We need a lunar orbiter for our planetary science group, one a year, plus the ground adapter it stands on in the clean room. It carries our 1,471 kg lander to the Moon, then surveys from 100 km with eight instruments: high-resolution camera, terrain camera, infrared spectrometer, radar, X-ray spectrometer, solar X-ray monitor, mass spectrometer and radio science. The sharp camera should show half-metre detail. Data goes home in X band, 8.2 to 8.5 GHz, with at least 30 dBi, while the instruments keep watching the Moon.

It rides on the standard 1194 clamp-band interface (1,215 mm lip, 1,184 mm spigot). The lander clamps on top by a 900 mm ring, no more than 2.7 m above the launcher's face; its centre of mass is 900 mm above that ring. Allow 5 g along and 1.5 g across at launch. Folded, everything must stay inside a 3.5 m circle, and nothing may hang more than 350 mm below the separation plane. Dry mass is 750 kg at most without the ground adapter. I need 440 N of main thrust for 9,000 s in total, and 1,000 W at 42 V in sunlight. The electronics give off 600 W when busy and 200 W when idle. Losing one attitude actuator mustn't end precise pointing. Engine valves and firing circuits must stay dead until it leaves the rocket, and we must be able to isolate each by hand on the ground.

This is a premium product: spend where it protects the mission, but one craft a year can't pay for production dies. We're a sheet-metal, machining and welding shop that buys in instruments and electronics. Our turning lathe swings only 300 mm, so plan the big rings around that.

The designer's answer:

**A straight column from rocket to lander**

The lander sets the structure. At 5 g it pushes down with 1,471 × 9.81 × 5 = 72 kN; at 1.5 g it pulls sideways with 22 kN, 900 mm above its ring. I want that load in one straight tube, so I start from the launcher's 1,194 mm ring and run a 1,170 mm tube up to a short cone under the lander.

The tube also decides where the propellant goes. 440 N at 0.145 kg/s for 9,000 s is 1,305 kg, or about 570 litres of each liquid at a mixture ratio of 1.6. Four 830 mm spheres around the tube would hold it, but they push the side panels from 890 to about 1,120 mm from the axis. The folded dish then reaches 1.79 m, outside the 1.75 m radius. So two tanks are stacked inside the tube, each about 770 litres, with room for ullage and the thrusters. Hemispherical ends at that volume would put the lander's face at 2.76 m. Flatter domes, with an 856 mm crown and 270 mm knuckle, bring it to 2.45 m.

The tube is 2.5 mm aluminium 5052, rolled and seam-welded. With the lander and full tanks its foot sees 164 kN and 99 kN·m: 164,000/9,170 + 99×10⁶/2.68×10⁶ = 55 MPa. The bus adds a few more. A cylinder this thin buckles at about 80 MPa once its dents are allowed for. Carbon would be lighter, but needs a full-length mandrel and a cure for one tube a year. Six hand holes, 140 × 130 mm, give access to the closing pipe welds. Each has a 4 mm doubler that returns 360 mm² of section for the 350 mm² cut away.

The big rings can't be turned here. The launcher, deck and lander rings are rolled soft, welded shut, solution-treated and aged; the launcher and lander lips are then ground true. The cone is spun from 4 mm sheet.

Around the tube I build a box of decks, side panels and shear webs with 0.5 mm aluminium skins on 20 mm rigid foam. Solid plate of the same bending stiffness would be about 11 mm thick and weigh 29 kg/m², against 2.7 kg/m² for the skins. Foam crushes under screws, so through-screws get sleeves and outside fittings stand on bonded 30 mm inserts. A 430 N pull is 430/(π × 30 × 20) = 0.23 MPa of shear in the core.

**Tanks and fire**

Tank pressure is 16 bar. Grade 2 titanium is simple to spin and weld, but it would need a 5 mm barrel and 4.5 mm domes, and cost too much mass, as the check below shows. I use Ti-6Al-4V with 2 mm walls: 1.6 × 563/2 = 450 MPa in the barrel, just over half its yield. It is harder to form, so the domes are spun hot, which needs no die. Before use each tank is proof-tested with water at 20 bar, which must also leave no buckle in the knuckles. The oxidiser must hold about 3% nitric oxide, as without it this alloy can crack under stress. Each tank hangs from a ring with 36 M5 screws. A full oxidiser tank at 5 g puts 57 kN on them, 1.6 kN each. The 1.5 mm fitting gap is filled with resin before they are tightened.

One engine and eight 22 N thrusters share the two liquids, which saves a separate thruster system. The thrusters sit in pairs at four corners, splayed 15°, so each also gives 22 × sin 15° × 0.99 m = 5.6 N·m about the tube. Each corner has its own latch valve, so a leaking thruster costs only its own pair.

The engine's chamber and nozzle are bought in coated niobium; the titanium injector is turned and drilled here. Eight 0.55 mm and eight 0.4 mm fuel holes have 2.9 mm² in all. At a 5 bar drop and a discharge coefficient of 0.65 they pass 0.056 kg/s, the fuel share of the flow. The 0.4 mm holes lay about a third of it on the chamber wall as a cooling film.

**Three directions to look**

The −x face looks at the Moon, +x at the sky, and y is the wing's axis. Instruments crowd the front, the wing has the rear to itself, and the radar folds on the left.

A body-mounted solar array fails on area. The chosen cells give 560 W from 2.18 m², so 1,000 W needs 3.9 m² even without losses, and a bus side has about 2 m². I use one wing with two 1,800 × 1,400 mm panels, folded flat behind the bus. Cable loops keep its three hinge lines in step at 1:2:2, using a 24 mm radius root pulley and 12 mm ones beyond. Two springs on each line give 3.2 N·m folded; on the two lines that open 180° they still give 0.8 N·m at the end. At engine ignition I estimate up to 62 N·m on a hinge line; at the latch's 16 mm lever that is 3.9 kN, so the 8 mm bolt is tapered and seats in a hardened bush. Four M8 tie rods hold the pack for launch, and cups and cones carry the shear.

A fixed dish would force the craft to turn its cameras away to talk. The 600 mm dish therefore has two axes and reaches at least 72° from the zenith all round. It is spun from 1 mm aluminium.

Both dish axes and the wing share one actuator design: a stepper, a 160:1 strain-wave gear and a preloaded bearing pair. The motor gives 0.25 N·m/A, so 0.63 A × 0.25 × 160 at 60% efficiency is 15 N·m. In orbit the load is mostly friction. On the ground, an estimated 4 kg of dish held 0.3 m out asks the elevation axis for 12 N·m. Structurally the wing's estimated 68 N·m matters more: it puts about 415 N on each of the drive's four M5 screws, which stand in a ring bonded into the rear panel.

For pointing, three wheels on square axes would leave one axis dead after a failure. I fit four, tilted 35° above the deck; any three still cover every direction. Each steel flywheel has 0.046 kg·m², or 24 N·m·s at 5,000 rpm. At 0.1 N·m it takes four minutes to reach that. The wheel base is 292 mm across, just inside the lathe.

The camera needs a long focus in a short barrel. A Cassegrain folds 2 m into a 680 mm tube. With aluminium between the mirrors, their 466 mm spacing would grow 10.7 µm per kelvin, and the secondary magnifies that to about 114 µm of focus shift, against a tolerance near ±49 µm. Three Invar rods cut it to under 10 µm.

**Heat, wires and putting it together**

Heat pipes in the panel cores feed 2.03 m² of white radiator. At 20 °C that sheds 2.03 × 419 × 0.82 = 700 W to dark space. The Moon-facing panel has no radiator; three bent pipes take its 180 W round the corner. Eight 40 W heaters cover the idle case.

Looms run round the tube through windows in the webs. The wing's cable bends at the root hinge, which opens only 90°; at the hinges that open 180° the cables run along the axis, so that they twist without changing length. The wing's slip ring carries 1,120/50 = 22.4 A over ten 3 A ways out and ten back. Three arming plugs separately break the motors, the valves and the firing lines. Two separation switches hold the last two open until release.

The core is built first: ring, tube, lower deck with wheels, webs, engine, then tanks lowered from above. It goes onto the ground adapter, which is tall enough to leave 14 mm under the nozzle. Pods, populated side panels and the top deck follow; the wing goes on last. The closing pipe welds are reached through the hatches before the panels close.

**Check against the brief**

- One a year, without production dies: met. Cost: not costed.
- Launch load: to be tested. The tube passes by hand calculation; its buckling margin, the cone and the bonded joints need a static test.
- Launcher and lander interfaces: met, with a 1,215 mm lip, a seat for the 1,184 mm spigot and a 900 mm lander ring.
- Lander face: met, 2.45 m of the 2.7 m allowed. The upper gas port ends 22 mm below it, and I estimate that the dome bulges about 5 mm under pressure. A cone 20 mm shorter would leave under 3 mm, and the lander would have to leave some room over the middle of the ring.
- Folded circle: met, about 3.1 m against 3.5 m, set by the dish.
- Below separation: met, 306 mm at the nozzle, where 350 mm is the limit.
- Dry mass, 750 kg at most: not shown until it is weighed. With grade 2 tanks I estimate about 790 kg, 40 kg over the limit. The Ti-6Al-4V tanks save about 100 kg: 790 − 100 = 690 kg, against my own budget of 682 kg. That is only 8% under the limit on an estimate, so the finished craft must be weighed.
- 440 N for 9,000 s: to be tested by hot firing. On paper it holds, with helium for about 10,200 s.
- 1,000 W at 42 V: not shown for every Sun angle, and to be tested. Losses take about 5%: 2 × 560 × 0.95 = 1,064 W with the Sun square on the cells. The wing turns about one axis only, so it falls short once the Sun is more than acos(1,000/1,064) = 20° out of the plane it turns in. The orbit's Sun angles have to be worked out; beyond 20° the craft must turn about its zenith line, or the wing needs a tilt axis or more cells. Panels of 520 W would leave 988 W, so I pay for the dearer cells, which are within reach of triple-junction types.
- Heat, 600 W and 200 W: to be tested. The idle case balances near 0 °C. The busy case has 700 W of cooling for 600 W, but only at 20 °C and against dark space. How warm it gets with the Sun and the sunlit Moon on the side radiators has to be worked out first, and their cloth covers must be off.
- Half-metre detail: to be tested. Diffraction allows 0.22 m; half a metre is 10 µm on the detector.
- X-band gain: about 32 dBi at 60% efficiency, to be tested. Pointing while observing: missed in part. From 100 km the Earth stays in view to 90° + acos(1,737/1,837) = 109° from the zenith, and the dish covers 72° all round; beyond that the data may have to wait. The azimuth axis turns ±180°, so that the side on which elevation reaches 108° can face any heading; with ±90° it would face only half of them. How low the dish can then swing past the bus and wing has to be worked out, as the folded circle leaves under 0.2 m for a longer truss. Until then the controller holds the unfolded dish within 72°.
- One attitude actuator lost: met by the wheels.
- Dead until separation, isolated by hand: met.
- All eight instruments: carried.

Two more things need proof: the foam cores in vacuum, and the hinge springs' margin over cold harness and friction at the end of travel.

The model that follows doesn't yet have the limits of the dish's swing past the bus and wing. They, the wing's Sun angles and the radiators' heat from the Sun and Moon hold up its release.

design.py (build123d, millimetres) builds the pieces and their assembly, and ends with product, the parts list, where each made piece names the folder of its shop programs. Its other words: bodies: what moves as one, the first standing still; joins: how the copies of a body hold; joints: a tree, each at 0 in the pose drawn; stops: copies that meet at the end of a range; couples: gears, screws, belts and cables; followers: pushed along until they touch; springs: their two ends; cables: drawn only; order: each copy with the way it comes from, and how far; show: about six seconds of the product at work; carries: the load of its use; yearly: how many are made in a year; spec: the ratings, loads, sizes and flows of such a product; drives: what moves each axis; tools: tool points with their payload; unit: two parts of one bought reducer or screw. Part 1 of 6:

FILE: design.py
"""Lunar orbiter on its ground adapter, with wing, radar antenna and dish stowed.

Front (-y): cameras and spectrometer. Right (+x): dish, helium bottles, star sensors. Rear (+y): wing. Left (-x): radar.
"""

from collections import defaultdict
from contextlib import contextmanager
from functools import cache
from math import atan2, cos, degrees, hypot, radians, sin, sqrt, tan

from build123d import *


# ---------------------------------------------------------------- materials and finishes
BAR = "aluminium 6061-T6"
SHEET = "aluminium 5052-H32"
TITANIUM = "titanium grade 2"
TANK_TITANIUM = "titanium Ti-6Al-4V"
STAINLESS, BEARING_STEEL = "stainless steel 304", "bearing steel 100Cr6"
PIN_STEEL = "stainless steel 17-4PH"  # the bar is bought aged, H1150
FOAM = "foam"
CLOTH = "fabric"
GOLD, WHITE, BLACK, BROWN, COPPER = "gold", "#f1f0f7 plastic", "#1b1b1e paint", "#8a3a10 paint", "#b9760f paint"
CORE_LOOK, GREY, PALE, ALUMINIUM, STEEL = "#303033 plastic", "#565b5c paint", "#c9ccd6 paint", "aluminium", "stainless steel"
RADIATOR_PAINT = "#f1f0f7 paint"

# ---------------------------------------------------------------- threads: ISO metric coarse
PITCH = {3: 0.5, 4: 0.7, 5: 0.8, 6: 1.0, 8: 1.25, 12: 1.75}
CLEAR = {3: 3.4, 4: 4.5, 5: 5.5, 8: 9, 12: 13.5}
BOND = 0.1  # glue line
SEAT_GRIP = 0.004  # a K6 seat in aluminium; its ball bearing has C3 clearance

# ---------------------------------------------------------------- loads
LANDER_KG, LAUNCH_G, SIDE_G, TANK_BAR = 1471, 5, 1.5, 16  # the launch's pull along and across the tube, by estimate
LANDER_CENTRE = 900  # its centre of mass above its ring, by estimate

# ---------------------------------------------------------------- ground adapter and clamp band
FOOT_T, FLANGE_T, STAND_R, STAND_WALL = 20, 15, 575, 8
STAND_BOLTS, STAND_BOLT_R, RIBS, RIB_DEPTH = 36, 632, 16, 30
HOOP_T, HOOP_H = 3, 35  # the bright band round the ribs' feet
HOOP_R = STAND_R + RIB_DEPTH + BOND + HOOP_T
STAND_TOP, SEPARATION = 290, 320
LIP_R, PILOT_R, FLANK = 1215 / 2, 1184 / 2, 15  # standard 1194 launcher interface: V lip, centring spigot, flank angle
LIP_T, NECK_R, PILOT_H, SPIGOT_R, KEY_AT = 6, 597, 3, PILOT_R - 0.15, [(0, 586.5)]
BAND_R, BAND_HALF, ROOT_GAP, JAW_R = 617, 16, 2, 598.5  # the band bears on the flanks only, so that its 30 kN wedge the rings together
LUG_AT, LUG_T, GUSSET, BAND_BOLT_R = 20, 35, 140, 628
NUT_SLOT = 18.5  # between the gussets, which hold the nut by its flats while the bolt is drawn up with its key

# ---------------------------------------------------------------- bus
HALF_X, HALF_Y, BUS_LOW, BUS_HIGH = 890, 790, 470, 1620
SKIN, CORE, QUILT, FILM, COVER = 0.5, 20, 6, 3, 1
PANEL = CORE + 2 * SKIN
IN_X, IN_Y, IN_LOW, IN_HIGH = HALF_X - PANEL, HALF_Y - PANEL, BUS_LOW + PANEL, BUS_HIGH - PANEL
MID = (BUS_LOW + BUS_HIGH) / 2
EAR = [(785, BUS_HIGH), (785, 1665), (680, 1665), (680, 2060), (-760, 2060), (-760, BUS_HIGH)]  # front radiator, above the deck
TUBE_R, TUBE_WALL, TUBE_TOP = 585, 2.5, 2520  # the launch takes two thirds of its buckling load
BORE_R = TUBE_R - TUBE_WALL
PASTE = 0.2  # bond line; rings and cone are sized to the tube's measured girth
HATCH, DOUBLER, DOUBLER_T = (140, 130, 25), (230, 220), 4  # hand holes for the closing welds: width, height, corner
HATCHES = [*[(angle, 725) for angle in range(15, 360, 90)], (45, 1455), (105, 1455)]  # angle, height
CONE_TOP, CONE_LAP, LANDER_R, LANDER_BOLT_R, LANDER_BOLTS = 2740, 40, 450, 421, 24  # the lander's face clears the upper gas port by 22 mm
LANDER_H = 30
LANDER_LIP = [(440, 11), (440, 22), (LANDER_R, 24.5), (LANDER_R, LANDER_H)]
CONE_WALL, BACKING_T, CONE_KNEE = 4, 6, TUBE_TOP + 12
CONE_SLOPE = degrees(atan2(TUBE_R + PASTE - LANDER_R - 5, CONE_TOP - CONE_WALL - CONE_KNEE))
SHELF_AT, SHELF_T, SHELF_SCREWS = 88, 4, [(-48, 0), (-26, 0)]  # the lander socket's bracket, down the cone's slope
DECK_BOLT_R, DECK_BOLTS, MOUNT_BOLT_R = 607, 8, 562
ANGLE, ANGLE_T, ANGLE_HOLE = 30, 6, 19  # edge angles
RAILS = {"Long rail": (1650, (-630, -210, 210, 630)), "Short rail": (1450, (-560, -190, 190, 560)),
         "Corner post": (IN_HIGH - IN_LOW, (-420, -140, 140, 420)), "Web cleat": (40, (0,)),
         "Middle cleat": (150, (-50, 0, 50)), "Long cleat": (330, (-135, -45, 45, 135))}  # length, screws
CLEATS = {"Narrow web": [("Long cleat", 700), ("Long cleat", 1385)], "Wide web": [("Web cleat", 555), ("Middle cleat", 1032), ("Web cleat", 1530)]}
WEB_ANGLE, WEB_ANGLE_T, WEB_ANGLE_Z = 20, 2, (570, 1390)  # bonded to web and tube
WEB_HEEL, DOUBLER_R = sqrt(TUBE_R**2 - (PANEL / 2) ** 2), TUBE_R + DOUBLER_T / 2
LOOM_R, LOOM_Z = 622, (1405, 1555)
# Heat pipes in the cores, bonded to both skins, from under each unit across the radiator windows: name, middle, heights
# The left panel faces the Moon and has no radiator: corner pipes take its units' 180 W to pipes that cross both rear radiators
HEAT_PIPE_W, HEAT_PIPE_L = 24, {"Cross heat pipe": 1540, "Long heat pipe": 1200, "Heat pipe": 600, "Short heat pipe": 340}
LINK_Z, LINK_LEGS, LINK_BEND, LINK_T = (1126, 1170, 1316), (270, 250), 80, 12  # heights; legs on the rear and the left panel
HEAT_PIPES = {"Front": [("Long heat pipe", 50, (900, 945, 1175, 1225, 1404))], "Left": [("Long heat pipe", -90, LINK_Z)],
              "Rear": [("Cross heat pipe", 0, LINK_Z), *[("Heat pipe", u, (850, 940, 1400, 1460)) for u in (-460, 460)]],
              "Right": [("Short heat pipe", 545, (1200, 1260)), ("Short heat pipe", -530, (1135,))]}
# Foil heaters on the inner skins, over the pipes: their 320 W keep the radiators above -5 C when only 200 W of units run
HEATER, HEATER_T, HEATERS = (180, 70), 0.3, {"Front": [(u, v) for u in (-160, 160) for v in (922, 1200)], "Rear": [(u, v) for u in (-160, 160) for v in (sum(LINK_Z[:2]) / 2, LINK_Z[2])]}
HEATER_CUTOFF = 40  # deg C, at which each heater's own thermostat opens
INSERT_D, INSERT_BODY, DRIVE_RING, DRIVE_BOSS = 16, 30, 156, 134  # hard points, bonded in between the skins
SLEEVE_D, PANEL_SCREW, FLOOR = 8, 28, 6  # floor of milled pockets

# ---------------------------------------------------------------- propulsion
TANK_WALL, BARREL_WALL = 2, 2  # 450 MPa, just over half of Ti-6Al-4V's yield; grade 2 would need 5 mm
TANK_RING, BARREL, TANK_GAP = 16, 300, 1.5  # the gap to the tube is filled once the tank is in place
TANK_R = BORE_R - TANK_GAP - TANK_RING - BARREL_WALL  # 770 litres each
VANE, VANES, TRAP_R, TRAP_H = 40, 4, 80, 80
KNUCKLE_R, CROWN_ANGLE = 270, 30
CROWN_R = KNUCKLE_R + (TANK_R - KNUCKLE_R) / sin(radians(CROWN_ANGLE))
DOME = CROWN_R - (CROWN_R - KNUCKLE_R) * cos(radians(CROWN_ANGLE))
TANK_Z, TANK_BOLTS = (1150, 2219), 36  # equators
POLE = BARREL / 2 + DOME + TANK_WALL
TANK_WRAP, TANK_WRAP_START, TANK_WRAP_ANGLE = 1.5, 45, 66  # the blanket on each dome that faces space reaches this far round from the pole
PORT_AT, PIPE_START, PIPE_D, PIPE_WALL, LINE_D, PIPE_BEND = 18, 8, 9.53, 0.9, 6.35, 30
FEED_ANGLE, FEED_Z, FUEL_PIPE_R, OXIDISER_PIPE_R, GAS_ANGLE, GAS_Z = 120, 540, 650, 350, 20, 1393
BRANCHES = ((600, {20: 1, 160: 0, 200: 4, 340: 2}), (582, {66: 4, 114: 0, 246: 1, 292: 2}))  # fuel, oxidiser to the pods: height, {angle: manifold port}
JOINT_R, COUPLING_L, SADDLE_Z, SADDLE_T, SADDLE_SCREWS = 530, 24, (930, 1310), 10, (-12, 12)  # the fuel pipe's closing welds and clamps
FILL_ANGLES, FILL_PORT, ENGINE_LOOM, GAS_LANES = (252, 273.7), 3, (8, 592), range(528, 553, 8)
# Foil heaters on the tanks' barrels, from the equator toward the other tank; heater tape on the pipes
TANK_HEATER, TANK_HEATER_AT, TANK_HEATER_ANGLES, LINE_HEATER_L = (300, 100), 80, (70, 250), 240
# Eight pairs of jets, fuel and oxidiser: 0.145 kg/s at a mixture ratio of 1.6 and a drop of 5 bar. In each pair the momenta across the axis cancel.
JETS, ORIFICE_D, JET_ANGLES, JET_EXITS = 8, (0.55, 0.75), (-45, 22), ((18.5, -22.5), (9, -21))  # lean outward; radius and height
FILM_JET_D, FILM_R = 0.4, 28.5  # a third of the fuel runs down the chamber's wall
CHAMBER_R, GALLERY_R, PLENUM_D, PLENUM_FLOOR = 30, 22, 16, -16
GALLERY_RING_R, GALLERY_RING_TOP = CHAMBER_R + 1.5, -12
FUEL_PORT_AT, FUEL_PORT_D, FUEL_PORT_END = 23, 6, -17
ENGINE_Z, INJECTOR_H, INJECTOR_FACE, THROAT_Z, NOZZLE_R, NOZZLE_L = 400, 20, -24, 265, 140, 250
ENGINE_BOLT_R, STAND_OFF, SHIELD_R, SHIELD_T = 58, 10, 330, 0.5
ENGINE_SEAT = ENGINE_Z + SHIELD_T + STAND_OFF + 1.5  # the inside of the cone's floor
VALVE_HALF, MANIFOLD_R, MANIFOLD_L, LATCH_L = 45, 20, 30, 110
PIPE_END = VALVE_HALF + MANIFOLD_L + LATCH_L - 6
BOTTLE_D, BOTTLE_L, BOTTLE_H, BOTTLE_Z = 350, 540, -25, (765, 1300)  # gas for 10,200 s of the engine at 16 bar
BOTTLE_EYE, BOTTLE_FLOAT = 17, 5  # a bottle grows up to 2.8 mm as it is filled
BOTTLE_BOSS, GAS_STUBS = BOTTLE_L / 2 + 8, [(22 * k, 55) for k in range(-4, 4)]
POD_X, POD_Y, POD_FLOOR, POD_RIM = 710, 688, 238, 295
CANT, POD_BEND, THRUSTER_AT, THRUSTER_L = 15, 64, 40, 100  # each pair is splayed: 5.6 N m about the tube from each thruster
POD_DROP, THRUSTER_TOP, THRUSTER_INLET = BUS_LOW - QUILT - POD_FLOOR, 90, 5
POD_T, POD_BEND_R, POD_POST, POD_POST_AT = 8, 12, (80, 25), 35  # two box posts between foot and floor keep the first mode above 100 Hz
POD_FEET, POD_VALVE_SCREWS = [(-42, -62), (42, -62), (-24, 62), (24, 62)], [(-36, -14), (-36, 14)]
# No hose fits another fluid's valve, liquid or vapour: places along x, cap diameter, thread
FILL_VALVES = {"Fill valve": ((-490, -440), 20, "7/16-20"), "Oxidiser fill valve": ((45,), 24, "9/16-18"), "Oxidiser vent valve": ((95,), 26, "5/8-18"),
               "Vent valve": ((140,), 15, "5/16-24"), "Helium fill valve": ((320,), 17, "3/8-24"), "Fuel vent valve": ((365,), 22, "1/2-20")}
FILL_FEET, FILL_FLANGE = [(0, -26), (0, 26)], 4  # two screws in inserts take the coupling's torque
FILL_X, FILL_Y = [x for xs, _, _ in FILL_VALVES.values() for x in xs], -690
UMBILICAL_R, UMBILICAL_ANGLES, UMBILICAL_SOCKETS, UMBILICAL_Z, UMBILICAL_PASS = 715, (25, 205), (-50, 0, 50), 36, -70
SHELL_HOLE, SHELL_FLANGE, SHELL_NOSE, SHELL_TAIL = 32, 44, 23, 10  # MIL-DTL-38999 series III, shell 17, jam-nut socket
SEPARATION_SCREWS, SEPARATION_Z, SEPARATION_LEAD, RING_BORE_R = [(-14, 0), (14, 0)], 330, 400, 581  # its switches stand inside the launcher ring

# ---------------------------------------------------------------- reaction wheels
WHEEL_ANGLES, WHEEL_FOOT_R, WHEEL_TILT, WHEEL_BACK, WHEEL_AT = (42, 138, 222, 318), 837, 55, 162, 165
WHEEL_FEET, WHEEL_SEAT = [(x, y) for x in (-185, 25) for y in (-60, 60)], 50
WHEEL_COVER_R, WHEEL_CAP_R, WHEEL_SOCKET, WHEEL_BOARD = 139, 27, 80, -78
WHEEL_BOARD_SIZE, WHEEL_BOARD_HOLES = (56, 84), [(-23, -37), (23, 37)]
WHEEL_INLET, WHEEL_MOTOR_PLUG, WHEEL_HALL_PLUG = (0, 32), (22, 0), (22, -20)
WHEEL_BRIDGES, GAP_PAD = [(8, y) for y in (9, -3, -15)], (20, 36, 5.5)
VENT_D, BRACKET_T, BOARD_T, SPACER_H = 16, 5, 1.6, 5

# ---------------------------------------------------------------- actuator of the wing drive and both dish axes
RATIO, ACTUATOR_FLANGE, ACTUATOR_D, OUTPUT_Z = 160, 8, 90, 16
NIP, CUP_PILOT = 0.6, 8  # both bearing seats are this much shorter than the pair, so that the screws clamp its rings
CABLE_TUBE_D, CABLE_TUBE_WALL = 10, 1
MOUNT_R, OUTPUT_R, RETAINER_R, CUP_R, TIE_R = 58, 27, 38.5, 12, 31  # bolt circles

# ---------------------------------------------------------------- wing and radar antenna
LEAF, EDGE_GAP, LEAF_HOLES = 15, 25, (40, 65)  # hinge axis to a panel's face, to its edge, to its screws
FORK_HALF, FORK_GAP, FORK_FLOOR, PIN_D, STOP_D, LATCH_AT = 22, 12, 8, 8, 6, 16
COIL_R, COIL_WIRE, COIL_TURNS, COIL_PITCH, COIL_LEG, COIL_FREE = 13.75, 2.5, 11.5, 2.6, 50, -240  # free, it has fewer turns
COIL_TOP, PULLEY_AT = -FORK_HALF - 3, FORK_HALF + 8
TONGUE, FLOATING_TONGUE, THRUST_WASHER = 10.9, 8, 1  # half widths: one hinge of a line locates, the other floats 4 mm each way
PULLEY_R, LUG_R, BUSH_D, BUSH_L, LOCK_SCREW_AT = 12, 6, 10, 15, -17
LUG_SIDE, LUG_REACH, STOP_AT = 20, 24, (-FORK_FLOOR - STOP_D / 2, 17)  # a lug reaches further on its latch's side
# At the engine's ignition the open wing asks up to 62 N m of a hinge line: 3.9 kN on the bolt, which seats 4.7 mm deep in a hardened bush
LATCH_D, LATCH_TOP, BOLT_D, BOLT_OUT, BOLT_STROKE, WEDGE, WEDGE_BITE, STRIKER_D = 12, 17, 8, 7.1, 6.2, 6, 0.25, 11
GROOVE_AT, SHEATHS = PULLEY_AT + 9.5, (-10, 10)
DAMPER_SCREW, CROSS_PIN_AT, DAMPER_AT, DAMPER_ARM, DAMPER_END = (52.5, 10), PULLEY_AT + 3.5, 37.5, 41.5, 61
DRIVE_Z, WING_W, WING_H, WING_LOW, YOKE_T, ROOT_T = 945, 1800, 1400, 225, 20, 8
ROOT_X, HINGE_X, ARM_X, STUB_X, YOKE_BAR = 100, 870, 50, 760, 60
DRIVE_Y = HALF_Y + QUILT + ACTUATOR_FLANGE
ROOT_Y, ROOT_Z = DRIVE_Y + OUTPUT_Z + ROOT_T + LEAF, DRIVE_Z + EDGE_GAP
KNEE_Y, KNEE_Z = ROOT_Y + 2 * LEAF + YOKE_T, WING_LOW + WING_H + EDGE_GAP
TIP_Y, TIP_Z = KNEE_Y + 2 * LEAF + PANEL, WING_LOW - EDGE_GAP
YOKE_ARM = KNEE_Z - ROOT_Z - 2 * (EDGE_GAP + YOKE_BAR)
HINGE_BLOCK = WING_W - 2 * HINGE_X  # fills each corner of the inner panel at the knee
HINGE_BLOCKS = {"Inner": [(x, (WING_H - HINGE_BLOCK) / 2) for x in (-HINGE_X, HINGE_X)]}
HOLD_DOWNS = [(x, y) for x in (-500, 500) for y in (-325, 325)]  # from a panel's middle
HOLD_H, ROD_SEAT, BUSH_FLANGE, CUTTER_AT, CUTTER_SEAT = KNEE_Y + LEAF - HALF_Y - QUILT, 44, 3, 46, 13
CUP_H, CUP_SLOPE, CUP_RIM, KICK_R, KICK_H, SPACER_BORE = 3, 30, 25, 16.5, 4, 26  # cups and cones carry the launch's shear
CATCHER_BOLT_R, CATCHER_FLANGE = 16.5, 2
RADAR_L, RADAR_H, RADAR_EDGE, RADAR_HINGES, RADAR_HOLD = 1350, 1100, 740, (-300, 300), 500
RADAR_HOLD_Z, RADAR_PASS = MID - 90, (-660, 1000)
RADAR_X, RADAR_Y = -(HALF_X + QUILT + HOLD_H - LEAF), RADAR_EDGE + EDGE_GAP

# ---------------------------------------------------------------- dish and gimbal
GIMBAL_Z, GIMBAL_X, STOW = 765, 1390, 18
STRUT_H, STRUT_D, STRUT_FOOT, STRUT_HEAD, STRUT_APART, PAD_T, PLATE_D, PLATE_T = 324, 20, 200, 160, 16, 6, 430, 8
AZIMUTH_X = HALF_X + QUILT + STRUT_H + PLATE_T + ACTUATOR_FLANGE
ELBOW_LEG, ELBOW_PASS, ARM_L, ARM_T = 45, 70, 290, 42
LOCK_ANGLE, SWITCH_ANGLE, LOCK_R, LOCK_LEAD, LOCK_H, LOCK_STROKE = -90, 100, 172, 52, 58, 10
CHEEK, CHEEK_T, GIMBAL_PASS = ARM_T / 2 + 0.5, 6, (60, 218)
DISH_D, DISH_DEPTH, DISH_RIM, DISH_WALL = 600, 120, 48, 1
DISH_BOLTS = [(x, y) for x in (-34, 34) for y in (-12, 12)]
GUIDE_D, BACK_SHORT, PROBE_Z, POLARISER_Z, COAX_AT = 25, 26, 42, 85, 21  # the probe stands a quarter wave before the guide's closed end
# The cone under the splash plate turns the wave outward over the dish's +-80 degrees; with the window's plug it matches the guide:
# a reflection under 0.2 and about 32 dBi from 8.2 to 8.5 GHz
GUIDE_L, WINDOW_PLUG, WINDOW_R, SPLASH_D, SPLASH_T = 140, 20, 21, 80, 4
SPLASH_CONE, SPLASH_RIM = [(0, 12), (4, 12), (18, 22), (WINDOW_R, 22)], 24  # radius, height over the guide's mouth
LOCK_PIN_D, LOCK_HOLE, LOCK_SEAT, LOCK_DEPTH = 8, 5.2, 9, 12

# ---------------------------------------------------------------- instruments and fittings
CAMERA_Z, CAMERA_H, CAMERA_D, CAMERA_FRONT, CAMERA_BACK, CAMERA_FRAMES, CAMERA_HUMP = 790, 220, 368, -630, 50, (-160, -20), -280
CAMERA_WALL, BOX_WALL, MAST_CORNER, BOOM_CORNER = 2, 2, 20, 8
# The telescope, along its axis: a Cassegrain of 2 m focal length
FOCAL_LENGTH, DETECTOR_Z, CELL_Z, CELL_T, SPIDER_Z, FLEXURE_H, PRIMARY_T, SECONDARY_T = 2000, -48, -28, 8, 550, 28, 32, 14
# Baffle and shade overlap as seen from the detector, out to 30 mm off the axis: no light reaches it but by both mirrors
BAFFLE_D, BAFFLE_WALL, BAFFLE_TIP, BAFFLE_FOOT_T, SHADE_D, SHADE_WALL, SHADE_RIM = 66, 1, 290, 4, 126, 2, 435
PRIMARY_Z, SECONDARY_Z = CELL_Z + CELL_T + FLEXURE_H + PRIMARY_T, SPIDER_Z - SHADE_WALL - FLEXURE_H - SECONDARY_T  # vertices
POWER = (FOCAL_LENGTH - SECONDARY_Z + DETECTOR_Z) / (SECONDARY_Z - PRIMARY_Z)  # of the secondary
PRIMARY_R, SECONDARY_R = 2 * FOCAL_LENGTH / POWER, 2 * (SECONDARY_Z - DETECTOR_Z) / (POWER - 1)
METERING_R, METERING_L, FLEXURE_R, SECONDARY_FLEXURE_R, HEAD_BOLT_R, CELL_ANGLES = 168, 596, 105, 30, 55, (60, 180, 300)
# The rolled tube is 1 mm out of round and has a seam: cell and spider stand well clear of it, and touch it at three places only
TUBE_CLEAR, LAND_PLAY, LAND_W, GUIDE_PIN, GUIDE_SLOT, FRAME_GAP = 3, 0.3, 24, (4, 16), (4.2, 10), 1
TERRAIN_AT, TERRAIN_L, TERRAIN_W, TERRAIN_H, TERRAIN_FAN = (-1065, 1252), 760, 500, 150, 25
TERRAIN_EYES = [((120, -115), TERRAIN_FAN), ((120, 0), 0), ((120, 115), -TERRAIN_FAN)]  # fore, down and aft
TERRAIN_RIB_Y, TERRAIN_RIB_H, TERRAIN_CROSS_X, TERRAIN_CROSS_H = 228, 80, (200, 350, 650), 70
INFRARED_AT, COPPER_BOX, COPPER_FACE = (-50, 1628), (535, 357, 110), 354
INFRARED_EYE = 300  # its line of sight, through the radiator box
RELAY_AT, SUN_BOX_AT, MAST_AT, MAST_L = (500, 1937), (-495, 1290), (-480, 1850), 350
RELAY_AERIAL_AT, RELAY_AERIAL = (-200, 1490), 64  # it looks at the Moon once the radar antenna has opened
BOOM_AT, BOOM_L, BOOM_FEET, BOOM_OFF, BOOM_SECTION = (-620, 1608), 875, [(160, -28), (780, -28)], 35, (110, 70)
SIDE_BOOM_AT, SIDE_BOOM_L, SIDE_BOOM_D, ANTENNA_D, ANTENNA_L = (450, 1480), 300, 60, 42, 115
STAR_TILT, STAR_HEAD, STAR_HOOD, STAR_CAP_D = 55, 110, 185, 200
STARS = {"Upper star bracket": (-509, 941, 158, 130), "Lower star bracket": (-619, 664, 222, 80)}  # y, z, heading, rise
DOOR_AT, DOOR_Z, MONITOR_AT, MOTOR_L = (-815, -735), 1930, (780, 680), 56
DOOR_LOCK_AT, DOOR_LOCK_Z, DOOR_LOCK_SCREWS = (0, 215), MOTOR_L + 4, [(45, -12), (45, 12)]  # from the door's axis
DOOR_LOCK_PASS = (-700, -425)
# The solar monitor looks along +x, to the zenith, where the Sun stands over the lit ground; it sees 40 degrees each way unclipped
MONITOR_H, FILTER_R, FILTER_HOLE, MONITOR_PASS = 60, 42, 18, (47, -60)
TRAY, TRAY_AT, TRAY_BOSS, TRAY_BOARD = (230, 144, 40), (-450, 1135), 9, (190, 120)
TRAY_BOARD_HOLES = [(x, y) for x in (-88, 0, 88) for y in (-53, 53)]
TRAY_SOCKET, TRAY_INLET, TRAY_SERIAL, TRAY_PLUGS = (0, 30), (0, -40), (22, -40), [(x, -18) for x in range(-64, 65, 32)]

# Bought units on the panels' inner faces: length, width, height, grams, places
LARGE, MEDIUM, SMALL = (300, 240, 140), (260, 200, 120), (200, 150, 90)
UNITS = {
    "Battery": (LARGE, 17000, [("Front", 430, 970), ("Front", 430, 1250)], "lithium-ion battery module 10s 36 V 50 Ah with protection, thermistors and 20 W heater"),
    "Computer": (MEDIUM, 8000, [("Front", -480, 950), ("Front", -480, 1200)], "on-board computer with dual serial bus, 42 V 25 W"),
    "Recorder": (SMALL, 4000, [("Front", -480, 1440)], "solid-state recorder 42 V 15 W"),
    "Spectrometer electronics": (SMALL, 3000, [("Front", 260, 1760)], "mass spectrometer electronics 42 V 12 W"),
    "Power unit": (LARGE, 11000, [("Rear", 430, 1000)], "power conditioning unit 42 V 30 A with 28 V 22 A rail, fuses, inhibit and firing relays"),
    "Transponder": (MEDIUM, 4500, [("Rear", -430, 890), ("Rear", -430, 1115)], "S-band transponder 42 V 30 W"),
    "Data transmitter": (SMALL, 3500, [("Rear", -430, 1430), ("Rear", 430, 1430)], "X-band data transmitter 42 V 80 W"),
    "Radar electronics": (LARGE, 14000, [("Left", 400, 1125)], "L- and S-band radar electronics 42 V 100 W"),
    "Gyro package": (MEDIUM, 9000, [("Left", -370, 1115)], "inertial reference unit with accelerometers 42 V 30 W"),
    "Camera electronics": (MEDIUM, 7000, [("Left", 400, 1355)], "payload data handling unit 42 V 40 W"),
    "Radio science unit": (SMALL, 3000, [("Left", -370, 1345)], "ultra-stable oscillator and dual-band beacon 42 V 10 W"),
    "Helium module": (MEDIUM, 9000, [("Right", 460, 960)], "helium regulator 345 to 16 bar with pyro, check and relief valves"),
    "Valve driver": (SMALL, 4000, [("Right", 460, 1230)], "valve and heater driver 42 V 16 A, with 24 thermistor inputs"),
}
UNIT_INSET, PLUG_H, SECOND_SOCKET = 15, 18, 40

# Shaped blankets: width, height, depth, corner radius, edge radius, draft
PILLOWS = {
    "Terrain cover": (TERRAIN_L + 60, TERRAIN_W, TERRAIN_H, 25, 15, 0),
    "Relay blanket": (250, 155, 96, 18, 8, 0),
    "Sun box blanket": (215, 140, 120, 18, 8, 0),
    "Bottle blanket": (740, 500, 175, 215, 130, 18),
    "Front hood": (1220, 480, 150, 40, 30, 0),
    "Corner bolster": (60, 900, 48, 26, 20, 4),
    "Edge bolster": (95, 1025, 26, 40, 20, 0),
    "Bottom bolster": (760, 88, 26, 40, 20, 0),
    "Corner cap": (110, 110, 44, 18, 10, 0),
    "Sensor cover": (95, 175, 100, 30, 20, 4),
    "Focal cover": (220, 135, 36, 12, 6, 0),
    "Camera hood": (CAMERA_D + 2 * QUILT + 2 * BOND, 465, 90, CAMERA_D / 2 + QUILT, 60, 0),
    "Gimbal cap": (150, 150, 148, 74, 55, 0),
}
OPEN_SIDE = {"Terrain cover": Plane.YZ.offset(30 - TERRAIN_L / 2), "Front hood": Plane.ZX.offset(-190)}  # cut open there
# Tapered sleeves: at each end width, height, corner radius, x, y, z
SLEEVES = {
    "Infrared sleeve": ((495, 460, 50, 18, -38, 0), (520, 340, 25, 0, 0, 250)),
    "Gimbal sleeve": ((680, 510, 120, 0, 0, 0), (PLATE_D + 10, PLATE_D + 10, PLATE_D / 2 - 4, 0, 0, STRUT_H + PLATE_T)),
    "Pod sleeve": ((430, 255, 125, 0, 0, 0), (350, 225, 110, 0, 0, BUS_LOW - QUILT - POD_RIM)),
    "Pod rim": ((430, 255, 125, 0, 0, 0), (384, 204, 100, 0, 0, POD_RIM - POD_FLOOR)),
}
SLEEVE_WALL = {"Infrared sleeve": 3.1, "Gimbal sleeve": 3.1, "Gimbal cuff": 3.1, "Pod sleeve": 3.05, "Pod rim": 3.26}  # the film's thickness, measured level
# Cuffs and tapes over the blankets' seams
GIMBAL_CUFF_W, BARREL_CUFF_W, BARREL_CUFFS, DISH_SEAM_W, DISH_SEAM_Z, DISH_SEAMS = 50, 20, (300, 560), 24, (-18, 84), range(37, 360, 60)
# White radiator covers on the flat blankets: face and outline
COVERS = {
    "Lower cover": ("Front", [(118, 570), (770, 570), (770, 1100), (118, 1140)]),
    "Upper cover": ("Front", [(165, 1139), (770, 1102), (770, 1660), (640, 1690), (225, 1720), (225, 1350), (165, 1350)]),
    "Ear cover": ("Front", [(225, 1722), (640, 1692), (640, 1852), (225, 1852)]),
    "Middle cover": ("Front", [(-295, 1082), (116, 1082), (116, 1142), (163, 1142), (163, 1352), (-295, 1352)]),
    "Top cover": ("Front", [(-432, 1826), (223, 1826), (223, 1854), (368, 1854), (368, 2020), (570, 2020), (570, 2060), (-432, 2060)]),
    "Left cover": ("Front", [(-690, 1630), (-530, 1630), (-530, 2060), (-690, 2060)]),
    "Side cover": ("Right", [(-722, 1060), (-400, 1060), (-400, 1212), (-610, 1212), (-610, 1410), (-722, 1410)]),
    "Aft cover": ("Right", [(520, 1060), (785, 1060), (785, 1410), (690, 1410), (690, 1520), (520, 1520)]),
}
# Windows in the flat blankets, where the white panels radiate 700 W at 20 C: middle, width, height
RADIATORS = {"Front": [(445, 838, 590, 475), (498, 1400, 485, 470), (-65, 1218, 400, 215)], "Right": [(652, 1235, 215, 300), (-561, 1136, 272, 102)],
             "Rear": [(u, 1050, 660, 1020) for u in (-490, 490)]}
TAPES = {"Front": [(400, 1135), (590, 1120), (755, 1090), (755, 850), (135, 1060), (135, 800), (180, 1270), (380, 1700), (300, 585), (470, 585),
                   (640, 585), (-200, 1338), (-330, 2046), (-60, 2046), (200, 2046), (-670, 1720), (-670, 1900), (620, 1800)],
         "Right": [(u, 1073) for u in (-690, -590, -490)]}
TERRAIN_TAPES = [(x, y) for x in (40, 290, 470, 700) for y in (-220, 220)] + [(x, y) for x in (20, 735) for y in (-110, 0, 110)]
COLLAR_TOP, COLLAR_SLIT, COLLAR_ANGLE, SEAM_ANGLE = 2730, 36, -24, -33


# ================================================================ modelling helpers
def ring_of(r, count, start=0):
    return [(r * cos(radians(start + 360 * k / count)), r * sin(radians(start + 360 * k / count))) for k in range(count)]


def arc_of(length, r):
    return degrees(length / r)


def corners(x, y):
    return [(-x, -y), (x, -y), (x, y), (-x, y)]


def lathe(outline, lead=0.5):
    """Revolves a half section (r, z) about Z; its square outside corners get a lead-in chamfer."""
    points, turned = [Vector(p) for p in outline], []
    sense = sum(a.cross(b).Z for a, b in zip(points, points[1:] + points[:1]))
    for a, b, c in zip(points[-1:] + points, points, points[1:] + points[:1]):
        back, on = a - b, c - b
        if lead and b.X > 0 and abs(back.dot(on)) < 1e-6 and on.cross(back).Z * sense > 0 and min(back.length, on.length) > 2.5 * lead:
            turned += [b + back.normalized() * lead, b + on.normalized() * lead]
        else:
            turned.append(b)
    with BuildSketch(Plane.XZ) as half:
        Polygon(*turned, align=None)
    revolve(half.sketch, Axis.Z)


def rod(d, z0, z1, at=((0, 0),), on=Plane.XY, mode=Mode.ADD):
    with Locations(*[on.location * Pos(x, y, (z0 + z1) / 2) for x, y in at]):
        Cylinder(d / 2, abs(z1 - z0), mode=mode)


def drill(d, z0, z1, at=((0, 0),), on=Plane.XY):
    rod(d, z0, z1, at, on, Mode.SUBTRACT)


def tap(m, mouth, end, at=((0, 0),), on=Plane.XY):
    """A blind tapped hole; the core drill goes three pitches deeper."""
    drill(m, mouth, end, at, on)
    drill(m - PITCH[m], mouth, end + (3 if end > mouth else -3) * PITCH[m], at, on)


def block(x0, x1, y0, y1, z0, z1, mode=Mode.ADD):
    with Locations(((x0 + x1) / 2, (y0 + y1) / 2, (z0 + z1) / 2)):
        Box(x1 - x0, y1 - y0, z1 - z0, mode=mode)


def radial(angle, z=0):
    """A plane whose normal points away from the Z axis."""
    return Plane((0, 0, z), x_dir=(-sin(radians(angle)), cos(radians(angle)), 0), z_dir=(cos(radians(angle)), sin(radians(angle)), 0))


def beside(line, d):
    """A smooth line's parallel, d to its right, edge by edge."""
    wire, edges = Wire(line.edges()), []
    for edge in wire.order_edges():
        count = {GeomType.LINE: 1, GeomType.CIRCLE: 2}.get(edge.geom_type, 12)
        points = [edge @ (k / count) + (edge % (k / count)).cross(Vector(0, 0, d)) for k in range(count + 1)]
        edges.append(Edge.make_line(*points) if count == 1 else Edge.make_three_point_arc(*points) if count == 2 else
                     Edge.make_spline(points, [edge % 0, edge % 1]))
    return edges


def wall(line, t, start=0):
    """The section of a wall on the right hand of a line, from start to t away from it, in the XZ plane."""
    near, far = beside(line, start), beside(line, t)
    return Plane.XZ * Face(Wire([*near, Edge.make_line(near[-1] @ 1, far[-1] @ 1), *far, Edge.make_line(far[0] @ 0, near[0] @ 0)]))


def bent(points, t, r=None):
    """The section of sheet whose middle runs through points (x, z), with inside radius r at each bend."""
    with BuildLine() as middle:
        FilletPolyline(*points, radius=(r or t) + t / 2)
    return wall(middle.line, t / 2, -t / 2)


def spun(points, t, r):
    """Revolves a wall that lies outside the mandrel's line (r, z)."""
    with BuildLine() as mandrel:
        FilletPolyline(*points, radius=r)
    revolve(wall(mandrel.line, t), Axis.Z)


def pillow(name, grow=0, skirt=0):
    """The form of a shaped blanket, grown all round and carried down by a skirt."""
    w, h, depth, corner, edge, draft = PILLOWS[name]
    out = grow / cos(radians(draft)) + skirt * tan(radians(draft))
    with BuildPart() as form:
        with BuildSketch(Plane.XY.offset(-skirt)):
            RectangleRounded(w + 2 * out, h + 2 * out, corner + out)
        extrude(amount=depth + grow + skirt, taper=draft)
        fillet(form.edges().group_by(Axis.Z)[-1], edge + grow)
    return form.part


def cuff_of(name, width):
    """The two ends of a cuff that lies round a tapered sleeve's upper end."""
    low, high = SLEEVES[name]
    grown = [SLEEVE_WALL[name] * k for k in (2, 2, 1, 0, 0, 0)]
    return [[a + f * (b - a) + more for a, b, more in zip(low, high, grown)] for f in (1 - width / high[5], 1)]


SLEEVES["Gimbal cuff"] = cuff_of("Gimbal sleeve", GIMBAL_CUFF_W)


def taper(name, grow=0, past=0):
    """The form of a tapered sleeve, grown sideways and carried past both ends."""
    low, high = SLEEVES[name]
    with BuildPart() as form:
        for f in (-past / (high[5] - low[5]), 1 + past / (high[5] - low[5])):
            w, h, r, x, y, z = (a + f * (b - a) for a, b in zip(low, high))
            with BuildSketch(Plane((x, y, z))):
                RectangleRounded(w + 2 * grow, h + 2 * grow, r + grow)
        loft(ruled=True)
    return form.part


PIECES = {}


def piece(name, **entry):
    def listed(make):
        PIECES[name] = entry
        return cache(make)
    return listed


def made(name, material, finish, **more):
    return piece(name, folder=name.lower().replace(" ", "_").replace("-", "_"), material=material, finish=finish, **more)


def bought(name, sold_as, grams, finish=STEEL, material=STAINLESS, **more):
    return piece(name, bought=sold_as, grams=grams, finish=finish, material=material, **more)


def tapped(m, at, mouth, end):
    return [{"male": False, "d": m, "pitch": PITCH[m], "from": [x, y, mouth], "to": [x, y, end]} for x, y in at]


# ================================================================ frames: each face's z points outward
FACES = {
    "Front": Plane((0, -HALF_Y, 0), (1, 0, 0), (0, -1, 0)).location,
    "Right": Plane((HALF_X, 0, 0), (0, 1, 0), (1, 0, 0)).location,
    "Rear": Plane((0, HALF_Y, 0), (-1, 0, 0), (0, 1, 0)).location,
    "Left": Plane((-HALF_X, 0, 0), (0, -1, 0), (-1, 0, 0)).location,
    "Top": Pos(0, 0, BUS_HIGH),
    "Bottom": Pos(0, 0, BUS_LOW) * Rot(180, 0, 0),
}
HERE, OVER = Location(), Rot(180, 0, 0)
X, Y, Z = Vector(1, 0, 0), Vector(0, 1, 0), Vector(0, 0, 1)


def on(face, u, v, turn=0):
    """A place on a face's blanket, level with the collars of its inserts."""
    return FACES[face] * Pos(u, v, QUILT) * Rot(0, 0, turn)


def frame(origin, x, y):
    return Plane(origin, x, x.cross(y)).location


def spot(at, x=0, y=0, z=0):
    return (at * Pos(x, y, z)).position


def aim(at, way):
    return spot(at, *way) - at.position


NORMALS = {face: aim(at, Z) for face, at in FACES.items()}
SIDES = {"Front": ("Long rail", IN_Y), "Rear": ("Long rail", IN_Y), "Left": ("Short rail", IN_X), "Right": ("Short rail", IN_X)}
PODS = [on("Bottom", sx * POD_X, sy * POD_Y, degrees(atan2(sy, sx)) - 90) for sx in (1, -1) for sy in (1, -1)]
UMBILICALS = [on("Bottom", *ring_of(UMBILICAL_R, 1, -angle)[0], -angle) for angle in UMBILICAL_ANGLES]
WINGS = [Rot(0, 0, turn) * Pos(POD_BEND, 0, POD_DROP - POD_T / 2) * Rot(0, CANT, 0) * Pos(0, 0, POD_T / 2) for turn in (0, 180)]  # of a pod's floor
THRUSTERS = [wing * Pos(THRUSTER_AT, 0) for wing in WINGS]
HOLD_FEET, STRUT_FEET, BOTTLE_FEET = ring_of(33, 4), corners(STRUT_FOOT + 24, STRUT_FOOT + 24), corners(BOTTLE_BOSS + 37, 17)
PAIR, SIDE_BOOM_FEET, SWITCH_FEET = [(-44, 0), (44, 0)], ring_of(44, 4, 45), corners(20, 40)
CHEEK_FEET, PULLER_SCREWS = [(-20, -48), (20, -48)], [(-18, 0), (18, 0)]
# Fittings outside: face, frame and feet. Each foot stands on an insert, the wing drive on a ring.
FITTINGS = {
    "camera": ("Front", on("Front", 0, CAMERA_Z), [(x + 28, y) for x in CAMERA_FRAMES for y in (-203, 203)]),
    "terrain": ("Front", on("Front", *TERRAIN_AT), [(x, y) for x in (270, 675) for y in (-215, 215)]),
    "infrared": ("Front", on("Front", *INFRARED_AT), corners(208, 100)),
    "relay": ("Front", on("Front", *RELAY_AT), [(-106, 0), (106, 0)]),
    "mast": ("Front", on("Front", *MAST_AT), [(0, 40), (0, 170)]),
    "gimbal": ("Right", on("Right", 0, GIMBAL_Z), STRUT_FEET),
    **{f"bottle {k}": ("Right", on("Right", 0, z), BOTTLE_FEET) for k, z in enumerate(BOTTLE_Z)},
    **{name: ("Right", on("Right", y, z, turn), [(x, y) for x in (15, 49) for y in (-82, 82)]) for name, (y, z, turn, _) in STARS.items()},
    "sun box": ("Right", on("Right", *SUN_BOX_AT), [(-88, 0), (88, 0)]),
    "boom": ("Right", on("Right", *BOOM_AT), BOOM_FEET),
    "side boom": ("Right", on("Right", *SIDE_BOOM_AT, 90), SIDE_BOOM_FEET),
    **{f"hoist {k}": ("Right", on("Right", y, 1520), [(28, -22), (28, 22)]) for k, y in enumerate((-752, 700))},
    "wing drive": ("Rear", on("Rear", 0, DRIVE_Z), ring_of(MOUNT_R, 4, 45)),
    **{f"hold {k}": ("Rear", on("Rear", x, WING_LOW + WING_H / 2 + y), HOLD_FEET) for k, (x, y) in enumerate(HOLD_DOWNS)},
    **{f"radar {k}": ("Left", on("Left", -RADAR_Y + sum(LEAF_HOLES) / 2, MID + z, 90), [(-100, 0), (100, 0)]) for k, z in enumerate(RADAR_HINGES)},
    "relay aerial": ("Left", on("Left", *RELAY_AERIAL_AT), PAIR),
    "radar hold": ("Left", on("Left", RADAR_HOLD, RADAR_HOLD_Z), HOLD_FEET),
    **{f"pod {k}": ("Bottom", at, POD_FEET) for k, at in enumerate(PODS)},
    **{f"umbilical {k}": ("Bottom", at, [(-50, 36), (50, 36)]) for k, at in enumerate(UMBILICALS)},
    **{f"valve {x}": ("Bottom", on("Bottom", x, -FILL_Y), FILL_FEET) for x in FILL_X},
    "sun pod": ("Bottom", on("Bottom", -525, 500, 45), PAIR),
    "monitor": ("Top", on("Top", *MONITOR_AT, -90), [(-10, 40), (50, 40)]),
    "door": ("Top", on("Top", *DOOR_AT), [(215, 30), (215, 220), (45, 272), (45, -12)]),
}
# Openings for cables and pipes: face, u, v, diameter
BUSHES = {18: "Cable bush", 30: "Wide bush"}
PASSES = [*[(*at, 18) for at in (("Front", 80, CAMERA_Z), ("Front", TERRAIN_AT[0] + 500, TERRAIN_AT[1] + 78), ("Front", -100, 1520), ("Front", *RELAY_AT),
                                 ("Front", MAST_AT[0], MAST_AT[1] + 100), ("Right", -420, 830), ("Right", -520, 790), ("Right", *SUN_BOX_AT), ("Right", -300, 1535),
                                 ("Right", *SIDE_BOOM_AT), ("Left", *RADAR_PASS), ("Left", *RELAY_AERIAL_AT), ("Top", -667, -610), ("Top", *DOOR_LOCK_PASS), ("Top", *tuple(spot(FITTINGS["monitor"][1], *MONITOR_PASS))[:2]), ("Bottom", -525, 500),
                                 ("Left", RADAR_HOLD, RADAR_HOLD_Z), *[("Rear", x, WING_LOW + WING_H / 2 + y) for x, y in HOLD_DOWNS])],
          ("Right", GIMBAL_PASS[0], GIMBAL_Z + GIMBAL_PASS[1], 30), ("Rear", 0, DRIVE_Z, DRIVE_BOSS), ("Top", 450, -690, 30),
          *[("Bottom", sx * POD_X, sy * POD_Y, 30) for sx in (1, -1) for sy in (1, -1)], *[("Bottom", x, -FILL_Y, 14) for x in FILL_X],
          *[("Bottom", *tuple(spot(FACES["Bottom"].inverse() * at, 0, UMBILICAL_PASS))[:2], 30) for at in UMBILICALS]]
# Lines and leads through the tube, each in a grommet: angle, height
GROMMETS = [(GAS_ANGLE, GAS_Z), (GAS_ANGLE + 10, GAS_Z), ENGINE_LOOM, *[(a, GAS_Z) for a in TANK_HEATER_ANGLES], *[(a, FEED_Z) for a in FILL_ANGLES], *[(a, z) for z, angles in BRANCHES for a in angles]]

# ================================================================ layout: every copy's place, body, joins and step
places, bodies, joins, benches, carrier = defaultdict(list), defaultdict(list), [], [[]], ["bus"]
holes, edge_screws, springs, cores, SCREWS = defaultdict(list), defaultdict(list), [], [], {}


def put(name, at, way=Z, travel=150, body=None, together=False, **joined):
    """One copy, which comes from its own direction `way`. glue=, weld=, press= and so on name what it is joined to."""
    places[name].append(at)
    copy = f"{name}-{len(places[name])}"
    bodies[body or carrier[-1]].append(copy)
    for how, others in joined.items():
        joins.extend([copy, other, how] for other in ([others] if isinstance(others, str) else others))
    step, steps = {"put": [copy], "from": [round(v, 5) for v in aim(at, way)], "travel": travel}, benches[-1]
    if together or steps and name in SCREWS and steps[-1].get("from") == step["from"] and steps[-1]["put"][0].startswith(name + "-"):
        steps[-1]["put"].append(copy)
    else:
        steps.append(step)
    return copy


def formed(how, copy):
    """The copy just put is poured or wound where it lies."""
    benches[-1][-1] = {"put": [copy], "in_place": how}


def leave_bench(name, way, travel):
    steps = benches.pop()
    benches[-1] += [{"group": name, "steps": steps}, {"put": ["@" + name], "from": [round(v, 5) for v in way], "travel": travel}]


@contextmanager
def bench(name, way, travel=400):
    """What is put within is built aside, and then comes from `way` as one."""
    benches.append([])
    yield
    leave_bench(name, way, travel)


@contextmanager
def moving(body):
    carrier.append(body)
    yield
    carrier.pop()


def screw(kind, m, length, at, points=((0, 0),), z=0, under=False):
    """Screws whose heads bear at height z of a frame, from above or from under it. All go in with thread lock."""
    name = f"{kind} M{m}x{length}"
    SCREWS[name] = (kind, m, length)
    return [put(name, at * Pos(x, y, z) * (OVER if under else HERE), travel=length + 10) for x, y in points]


def through(face, at, points, d=CLEAR[5]):
    """Notes holes in a panel under points of a frame, and gives them in the panel's own coordinates."""
    found = [tuple(round(v, 3) for v in spot(FACES[face].inverse() * at, x, y))[:2] for x, y in points]
    holes[face] += [(u, v, d) for u, v in found]
    return found


def heat_pipes(name):
    return [(kind, u, v) for kind, u, heights in HEAT_PIPES.get(name, []) for v in heights]


def sandwich(name, at, hard_points=()):
    """Skin, core and skin under the frame's XY plane, with its hard points (name, u, v); gives the lower skin, the upper skin and the core."""
    lower = put(name + " skin", at * Pos(0, 0, -PANEL))
    core = put(name + " core", at * Pos(0, 0, SKIN - PANEL), glue=lower)
    benches[-1].append({"put": [], "from": benches[-1][-1]["from"], "travel": 40})  # its sleeves, once all screws are placed
    cores.append((name, at, core, carrier[-1], benches[-1][-1]))
    pipes = [put(kind, at * Pos(u, v, SKIN - PANEL), travel=40, together=k > 0, glue=lower) for k, (kind, u, v) in enumerate(heat_pipes(name))]
    inserts = [put(kind, at * Pos(u, v), travel=40, together=k > 0, glue=[lower, core]) for k, (kind, u, v) in enumerate(hard_points)]
    return lower, put(name + " skin", at * Pos(0, 0, -SKIN), glue=[core, *pipes, *inserts]), core


def panel(face):
    """A bus panel with its inserts, and the units on its inner face."""
    inserts = [("Insert", u, v) for name, (where, at, feet) in FITTINGS.items() if where == face and name != "wing drive" for u, v in through(face, at, feet, INSERT_D)]
    inner, outer, core = sandwich(face, FACES[face], inserts + [("Drive ring", 0, DRIVE_Z)] * (face == "Rear"))
    for where, u, v, d in PASSES:
        if where == face and d in BUSHES:
            put(BUSHES[d], FACES[face] * Pos(u, v), travel=40, glue=core)
    units_on(face)
    return inner, outer, core


def units_on(face, above_deck=False):
    for name, ((length, width, _), _, spots, _) in UNITS.items():
        for u, v in [s[1:] for s in spots if s[0] == face and (s[2] > BUS_HIGH) == above_deck]:
            put(name, FACES[face] * Pos(u, v, -PANEL) * OVER, *(-Y, 400) * above_deck)
            feet = through(face, FACES[face] * Pos(u, v), corners(length / 2 - UNIT_INSET, width / 2 - UNIT_INSET))
            screw("Button", 5, PANEL_SCREW, FACES[face], feet)


def fasten(fitting, grip, length=16):
    _, at, feet = FITTINGS[fitting]
    screw("Button", 5, length, at, feet, grip)


def seat(fitting):
    return FITTINGS[fitting][1]

def edge_angle(name, heel, a, b, way):
    """An angle in the corner of two panels; its screws are noted for both."""
    at = frame(heel, -NORMALS[a], -NORMALS[b])
    put(name, at, aim(at.inverse(), way), 1200)
    for s in RAILS[name][1]:
        edge_screws[a] += through(a, at * Pos(0, ANGLE_HOLE, s), [(0, 0)])
        edge_screws[b] += through(b, at * Pos(ANGLE_HOLE, 0, s), [(0, 0)])


def bearing(name, at, way, fixed, turning, housing=None, shaft=None):
    outer = put(name + " outer", at, way, body=fixed, **({"press": housing} if housing else {}))
    return outer, put(name + " inner", at, way, body=turning, together=True, **({"press": shaft} if shaft else {}))


def actuator(name, at, fixed, output, feed):
    """Stepper, 160:1 strain-wave gear and hollow output; its flange's front face is the frame's XY plane."""
    rotor = name + " rotor"
    with moving(fixed):
        housing = put("Actuator housing", at)
        _, race = bearing("Output bearing", at * Pos(0, 0, -28), Z, fixed, output, housing)
        put("Bearing retainer", at)
        screw("Cap", 3, 10, at, ring_of(RETAINER_R, 4), 4)
    with moving(output):
        shaft = put("Output shaft", at, press=race)
        cup = put("Flexspline", at, -Z)
        screw("Cap", 4, 12, at, ring_of(CUP_R, 6), -33, under=True)
    with moving(fixed):
        put("Circular spline", at, -Z)
        with bench(name + " motor", aim(at, -Z), 150):
            case = put("Motor housing", at)
            _, front = bearing("Rotor bearing", at * Pos(0, 0, -69), -Z, fixed, rotor, case)
            stator = put("Stepper stator", at, -Z, glue=case)
            with moving(rotor):
                with bench(name + " spindle", aim(at, -Z), 150):
                    spindle = put("Rotor shaft", at, press=front)
                    magnet = put("Stepper rotor", at, -Z, glue=spindle)
                generator = put("Wave generator", at, glue=spindle)
            rear, _ = bearing("Rotor bearing", at * Pos(0, 0, -102), -Z, fixed, rotor, shaft=spindle)
            put("Rotor preload washer", at, -Z)
            cap = put("Motor cap", at, -Z, glue=rear)
        screw("Cap", 3, 65, at, ring_of(TIE_R, 4, 45), -106, under=True)
        tube = put("Cable tube", at, -Z, body=output, glue=shaft)
        track = put("Potentiometer", at, -Z, glue=cap)
        put("Potentiometer wiper", at, -Z, body=output, together=True, glue=tube)
        put(feed, at, -Z, glue=track)
        put(feed + " rotor", at, -Z, body=output, together=True, glue=tube)
    actuators[name] = {"at": at, "fixed": fixed, "motor": [stator, magnet], "gear": [generator, cup]}


def hinge(name, at, fork_body, tongue_body, way, fork="Hinge fork", pulley=None, damped=False, latch=None):
    """A sprung clevis hinge about the frame's Z; folded, both leaves point along its X, the fork's on the -Y side.
    The hinge that has its line's latch also locates the line; the other one floats."""
    latch_at = at * Rot(0, 0, 90 if fork == "Root fork" else 180) * Pos(LATCH_AT, 0, FORK_GAP)
    with bench(name, way, 120), moving(fork_body):
        clevis = put(fork, at)
        with bench(name + " tongue", aim(at, Y), 80), moving(tongue_body):
            tongue = put("Hinge tongue" if latch else "Floating tongue", at)
            put("Hinge bush", at, press=tongue)
            if latch:
                striker = put("Latch bush", at * Pos(LATCH_AT, -WEDGE_BITE), press=tongue)
            for side in (HERE, OVER) * bool(latch):
                put("Thrust washer", at * side * Pos(0, 0, TONGUE), travel=20, glue=tongue)
        coil = put("Hinge spring", at, -Z)
        pin = put("Hinge pin", at, -Z, press=clevis)
        screw("Set screw", 4, 6, at * Pos(0, 0, LOCK_SCREW_AT) * Rot(0, 90, 0), z=PIN_D / 2 + 6)
        stop = put("Stop pin", at * Pos(*STOP_AT, -20), press=clevis) if fork == "Root fork" else clevis
        if latch:
            case = put("Hinge latch", latch_at, glue=clevis)
            latches[latch] = {"at": latch_at, "on": fork_body, "case": case, "bolt": put("Latch bolt", latch_at, body=latch, together=True), "rides": [tongue, striker]}
        if pulley:
            put(pulley, at * Pos(0, 0, PULLEY_AT))
        if damped:
            put("Damper rotor", at)
            put("Damper", at, body=tongue_body, together=True)
            with moving(tongue_body):
                screw("Cap", 4, 40, at, [DAMPER_SCREW], DAMPER_ARM)
        if pulley or damped:
            put("Cross pin", at * Pos(0, -10, CROSS_PIN_AT) * Rot(-90, 0, 0), travel=50, press=pin)
    coil_end = COIL_TOP - COIL_TURNS * COIL_PITCH
    springs.append({"copy": coil, "from": [fork_body, spot(at, COIL_LEG, -COIL_R, COIL_TOP)], "to": [tongue_body, spot(at, COIL_LEG, COIL_R, coil_end)]})
    return {"at": at, "stop": [tongue, stop], "latch": latches.get(latch)}


def leaf_screws(joint, toward, grip, length=PANEL_SCREW):
    """The two screws of the hinge leaf that lies on the side `toward`."""
    at = joint["at"]
    side = 1 if aim(at, Y).dot(toward) > 0 else -1
    screw("Button", 5, length, at * Rot(-90 * side, 0, 0), [(x, 0) for x in LEAF_HOLES], LEAF + grip)


def hold_down(fitting, cutter, tie, body):
    """A post with its release unit. The tie rod is fast in the cutter until it is fired; it is listed with the panel that it then stays on."""
    at = seat(fitting)
    with bench(fitting, aim(at, Z), 200):
        post = put("Hold-down post", at)
        put("Kick-off spring", at * Pos(0, 0, HOLD_H), travel=20, glue=post)
        put(cutter, at * Pos(0, 0, HOLD_H - CUTTER_AT), -Z, 250, glue=post)
        put(tie, at * Pos(0, 0, HOLD_H), body=body, together=True)
    fasten(fitting, 5)


def tie_down(at, bush):
    """A tie rod's nut, drawn to 8 kN and staked with epoxy, and the catcher that keeps nut and rod on the panel once the rod is cut."""
    put("Nut", at, travel=30, glue=bush)
    put("Rod catcher", at, travel=30)
    screw("Cap", 3, 8, at, ring_of(CATCHER_BOLT_R, 3), CATCHER_FLANGE)


def in_hinge_block(name, u, v):
    return any(max(abs(u - x), abs(v - y)) < HINGE_BLOCK / 2 for x, y in HINGE_BLOCKS.get(name, []))


def leaf_holes(x, edge):
    return [(x, edge * (WING_H / 2 + EDGE_GAP - h), CLEAR[5]) for h in LEAF_HOLES]


for face, u, v, d in PASSES:
    holes[face].append((u, v, d))
actuators, latches, wheels = {}, {}, []

# ---- ground adapter, launcher ring and thrust tube
foot = put("Foot ring", HERE)
with bench("ground adapter", Z):
    flange = put("Adapter flange", Pos(0, 0, FOOT_T))
    shell = put("Adapter shell", Pos(0, 0, FOOT_T + FLANGE_T), travel=300, weld=flange)
    for k in range(RIBS):
        put("Adapter rib", Rot(0, 0, (k + 0.5) * 360 / RIBS) * Pos(STAND_R, 5, FOOT_T + FLANGE_T) * Rot(90, 0, 0), X, weld=[shell, flange])
    put("Adapter hoop", Pos(0, 0, FOOT_T + FLANGE_T), travel=300, weld=flange)
    crown = put("Adapter ring", HERE, weld=shell)
screw("Bolt", 12, 30, HERE, ring_of(STAND_BOLT_R, STAND_BOLTS, 5), FOOT_T + FLANGE_T)
put("Clocking pin", Pos(*KEY_AT[0], SEPARATION - 4), travel=20, press=crown)
benches.append([])  # the core is built aside, and set on the adapter with its tanks and engine
ring = put("Launcher ring", HERE)
for angle in UMBILICAL_ANGLES:
    at = radial(angle, SEPARATION_Z).location * Pos(0, 0, RING_BORE_R) * Rot(0, 180, 0)
    put("Separation switch", at, travel=40)
    screw("Cap", 4, 10, at, SEPARATION_SCREWS, 4)
tube = put("Thrust tube", Pos(0, 0, BUS_LOW), glue=ring)

# ---- bottom deck and reaction wheels
with bench("bottom deck", Z, 2200):
    bottom_skin = panel("Bottom")[1]
    for face, (rail, reach) in SIDES.items():
        edge_angle(rail, NORMALS[face] * reach + Z * IN_LOW, face, "Bottom", Z)
    screw("Button", 5, PANEL_SCREW, FACES["Bottom"], edge_screws["Bottom"])
    for k, angle in enumerate(WHEEL_ANGLES, 1):
        stand = Rot(0, 0, angle) * Pos(WHEEL_FOOT_R, 0, IN_LOW)
        at, body = stand * Pos(0, 0, BRACKET_T / 2) * Rot(0, WHEEL_TILT, 0) * Pos(-WHEEL_AT, 0, BRACKET_T / 2), f"wheel {k}"
        with bench(body + " on its bracket", Z):
            put("Wheel bracket", stand)
            with bench(body, aim(at, Z), 150):
                base = put("Wheel base", at)
                put("Wheel socket", at * Pos(WHEEL_SOCKET, 0) * OVER, glue=base)
                for x, y in WHEEL_BOARD_HOLES:
                    put("Board spacer", at * Pos(WHEEL_BOARD + x, y, 18))
                put("Gap pad", at * Pos(WHEEL_BOARD, 0, 18) * Pos(*WHEEL_BRIDGES[1]), glue=base)
                put("Wheel board", at * Pos(WHEEL_BOARD, 0, 18 + SPACER_H))
                screw("Cap", 3, 12, at * Pos(WHEEL_BOARD, 0), WHEEL_BOARD_HOLES, 18 + SPACER_H + BOARD_T)
                _, race = bearing("Wheel bearing", at * Pos(0, 0, 10), Z, "bus", body, base)
                stator = put("Wheel stator", at, glue=base)
                with bench(body + " spindle", aim(at, Z), 150), moving(body):
                    shaft = put("Wheel shaft", at, press=race)
                    magnet = put("Wheel rotor", at, glue=shaft)
                upper, _ = bearing("Wheel bearing", at * Pos(0, 0, 56), Z, "bus", body, shaft=shaft)
                put("Wheel preload washer", at)
                put("Wheel cap", at, glue=upper)
                screw("Cap", 3, 12, at, ring_of(WHEEL_CAP_R, 3), 68)
                with moving(body):
                    put("Flywheel spacer", at)
                    put("Flywheel", at)
                    put("Flywheel washer", at * Pos(0, 0, 88), travel=20)
                    screw("Button", 5, 12, at, z=91)
                    screw("Set screw", 4, 8, at * Pos(0, 0, 83) * Rot(0, 90, 0), z=14)
                put("Wheel vent", at, -Z, 20, press=base)
                put("Wheel seal", at * Pos(0, 0, 14.1), press=base)
                put("Wheel cover", at * Pos(0, 0, 98) * OVER, -Z)
                screw("Cap", 4, 8, at, ring_of(WHEEL_COVER_R, 4, 45), 7.5)
            screw("Button", 5, 16, at, corners(WHEEL_SEAT, WHEEL_SEAT), -BRACKET_T, under=True)
        screw("Button", 5, PANEL_SCREW, FACES["Bottom"], through("Bottom", stand, WHEEL_FEET))
        wheels.append({"at": at, "motor": [stator, magnet]})
    quilts = {"Bottom": put("Bottom blanket", FACES["Bottom"], glue=bottom_skin)}
    for name, (xs, _, _) in FILL_VALVES.items():
        for x in xs:
            put(name, seat(f"valve {x}"))
            fasten(f"valve {x}", FILL_FLANGE)
screw("Button", 5, PANEL_SCREW, FACES["Bottom"], through("Bottom", HERE, ring_of(DECK_BOLT_R, DECK_BOLTS, 22.5)), -PANEL, under=True)
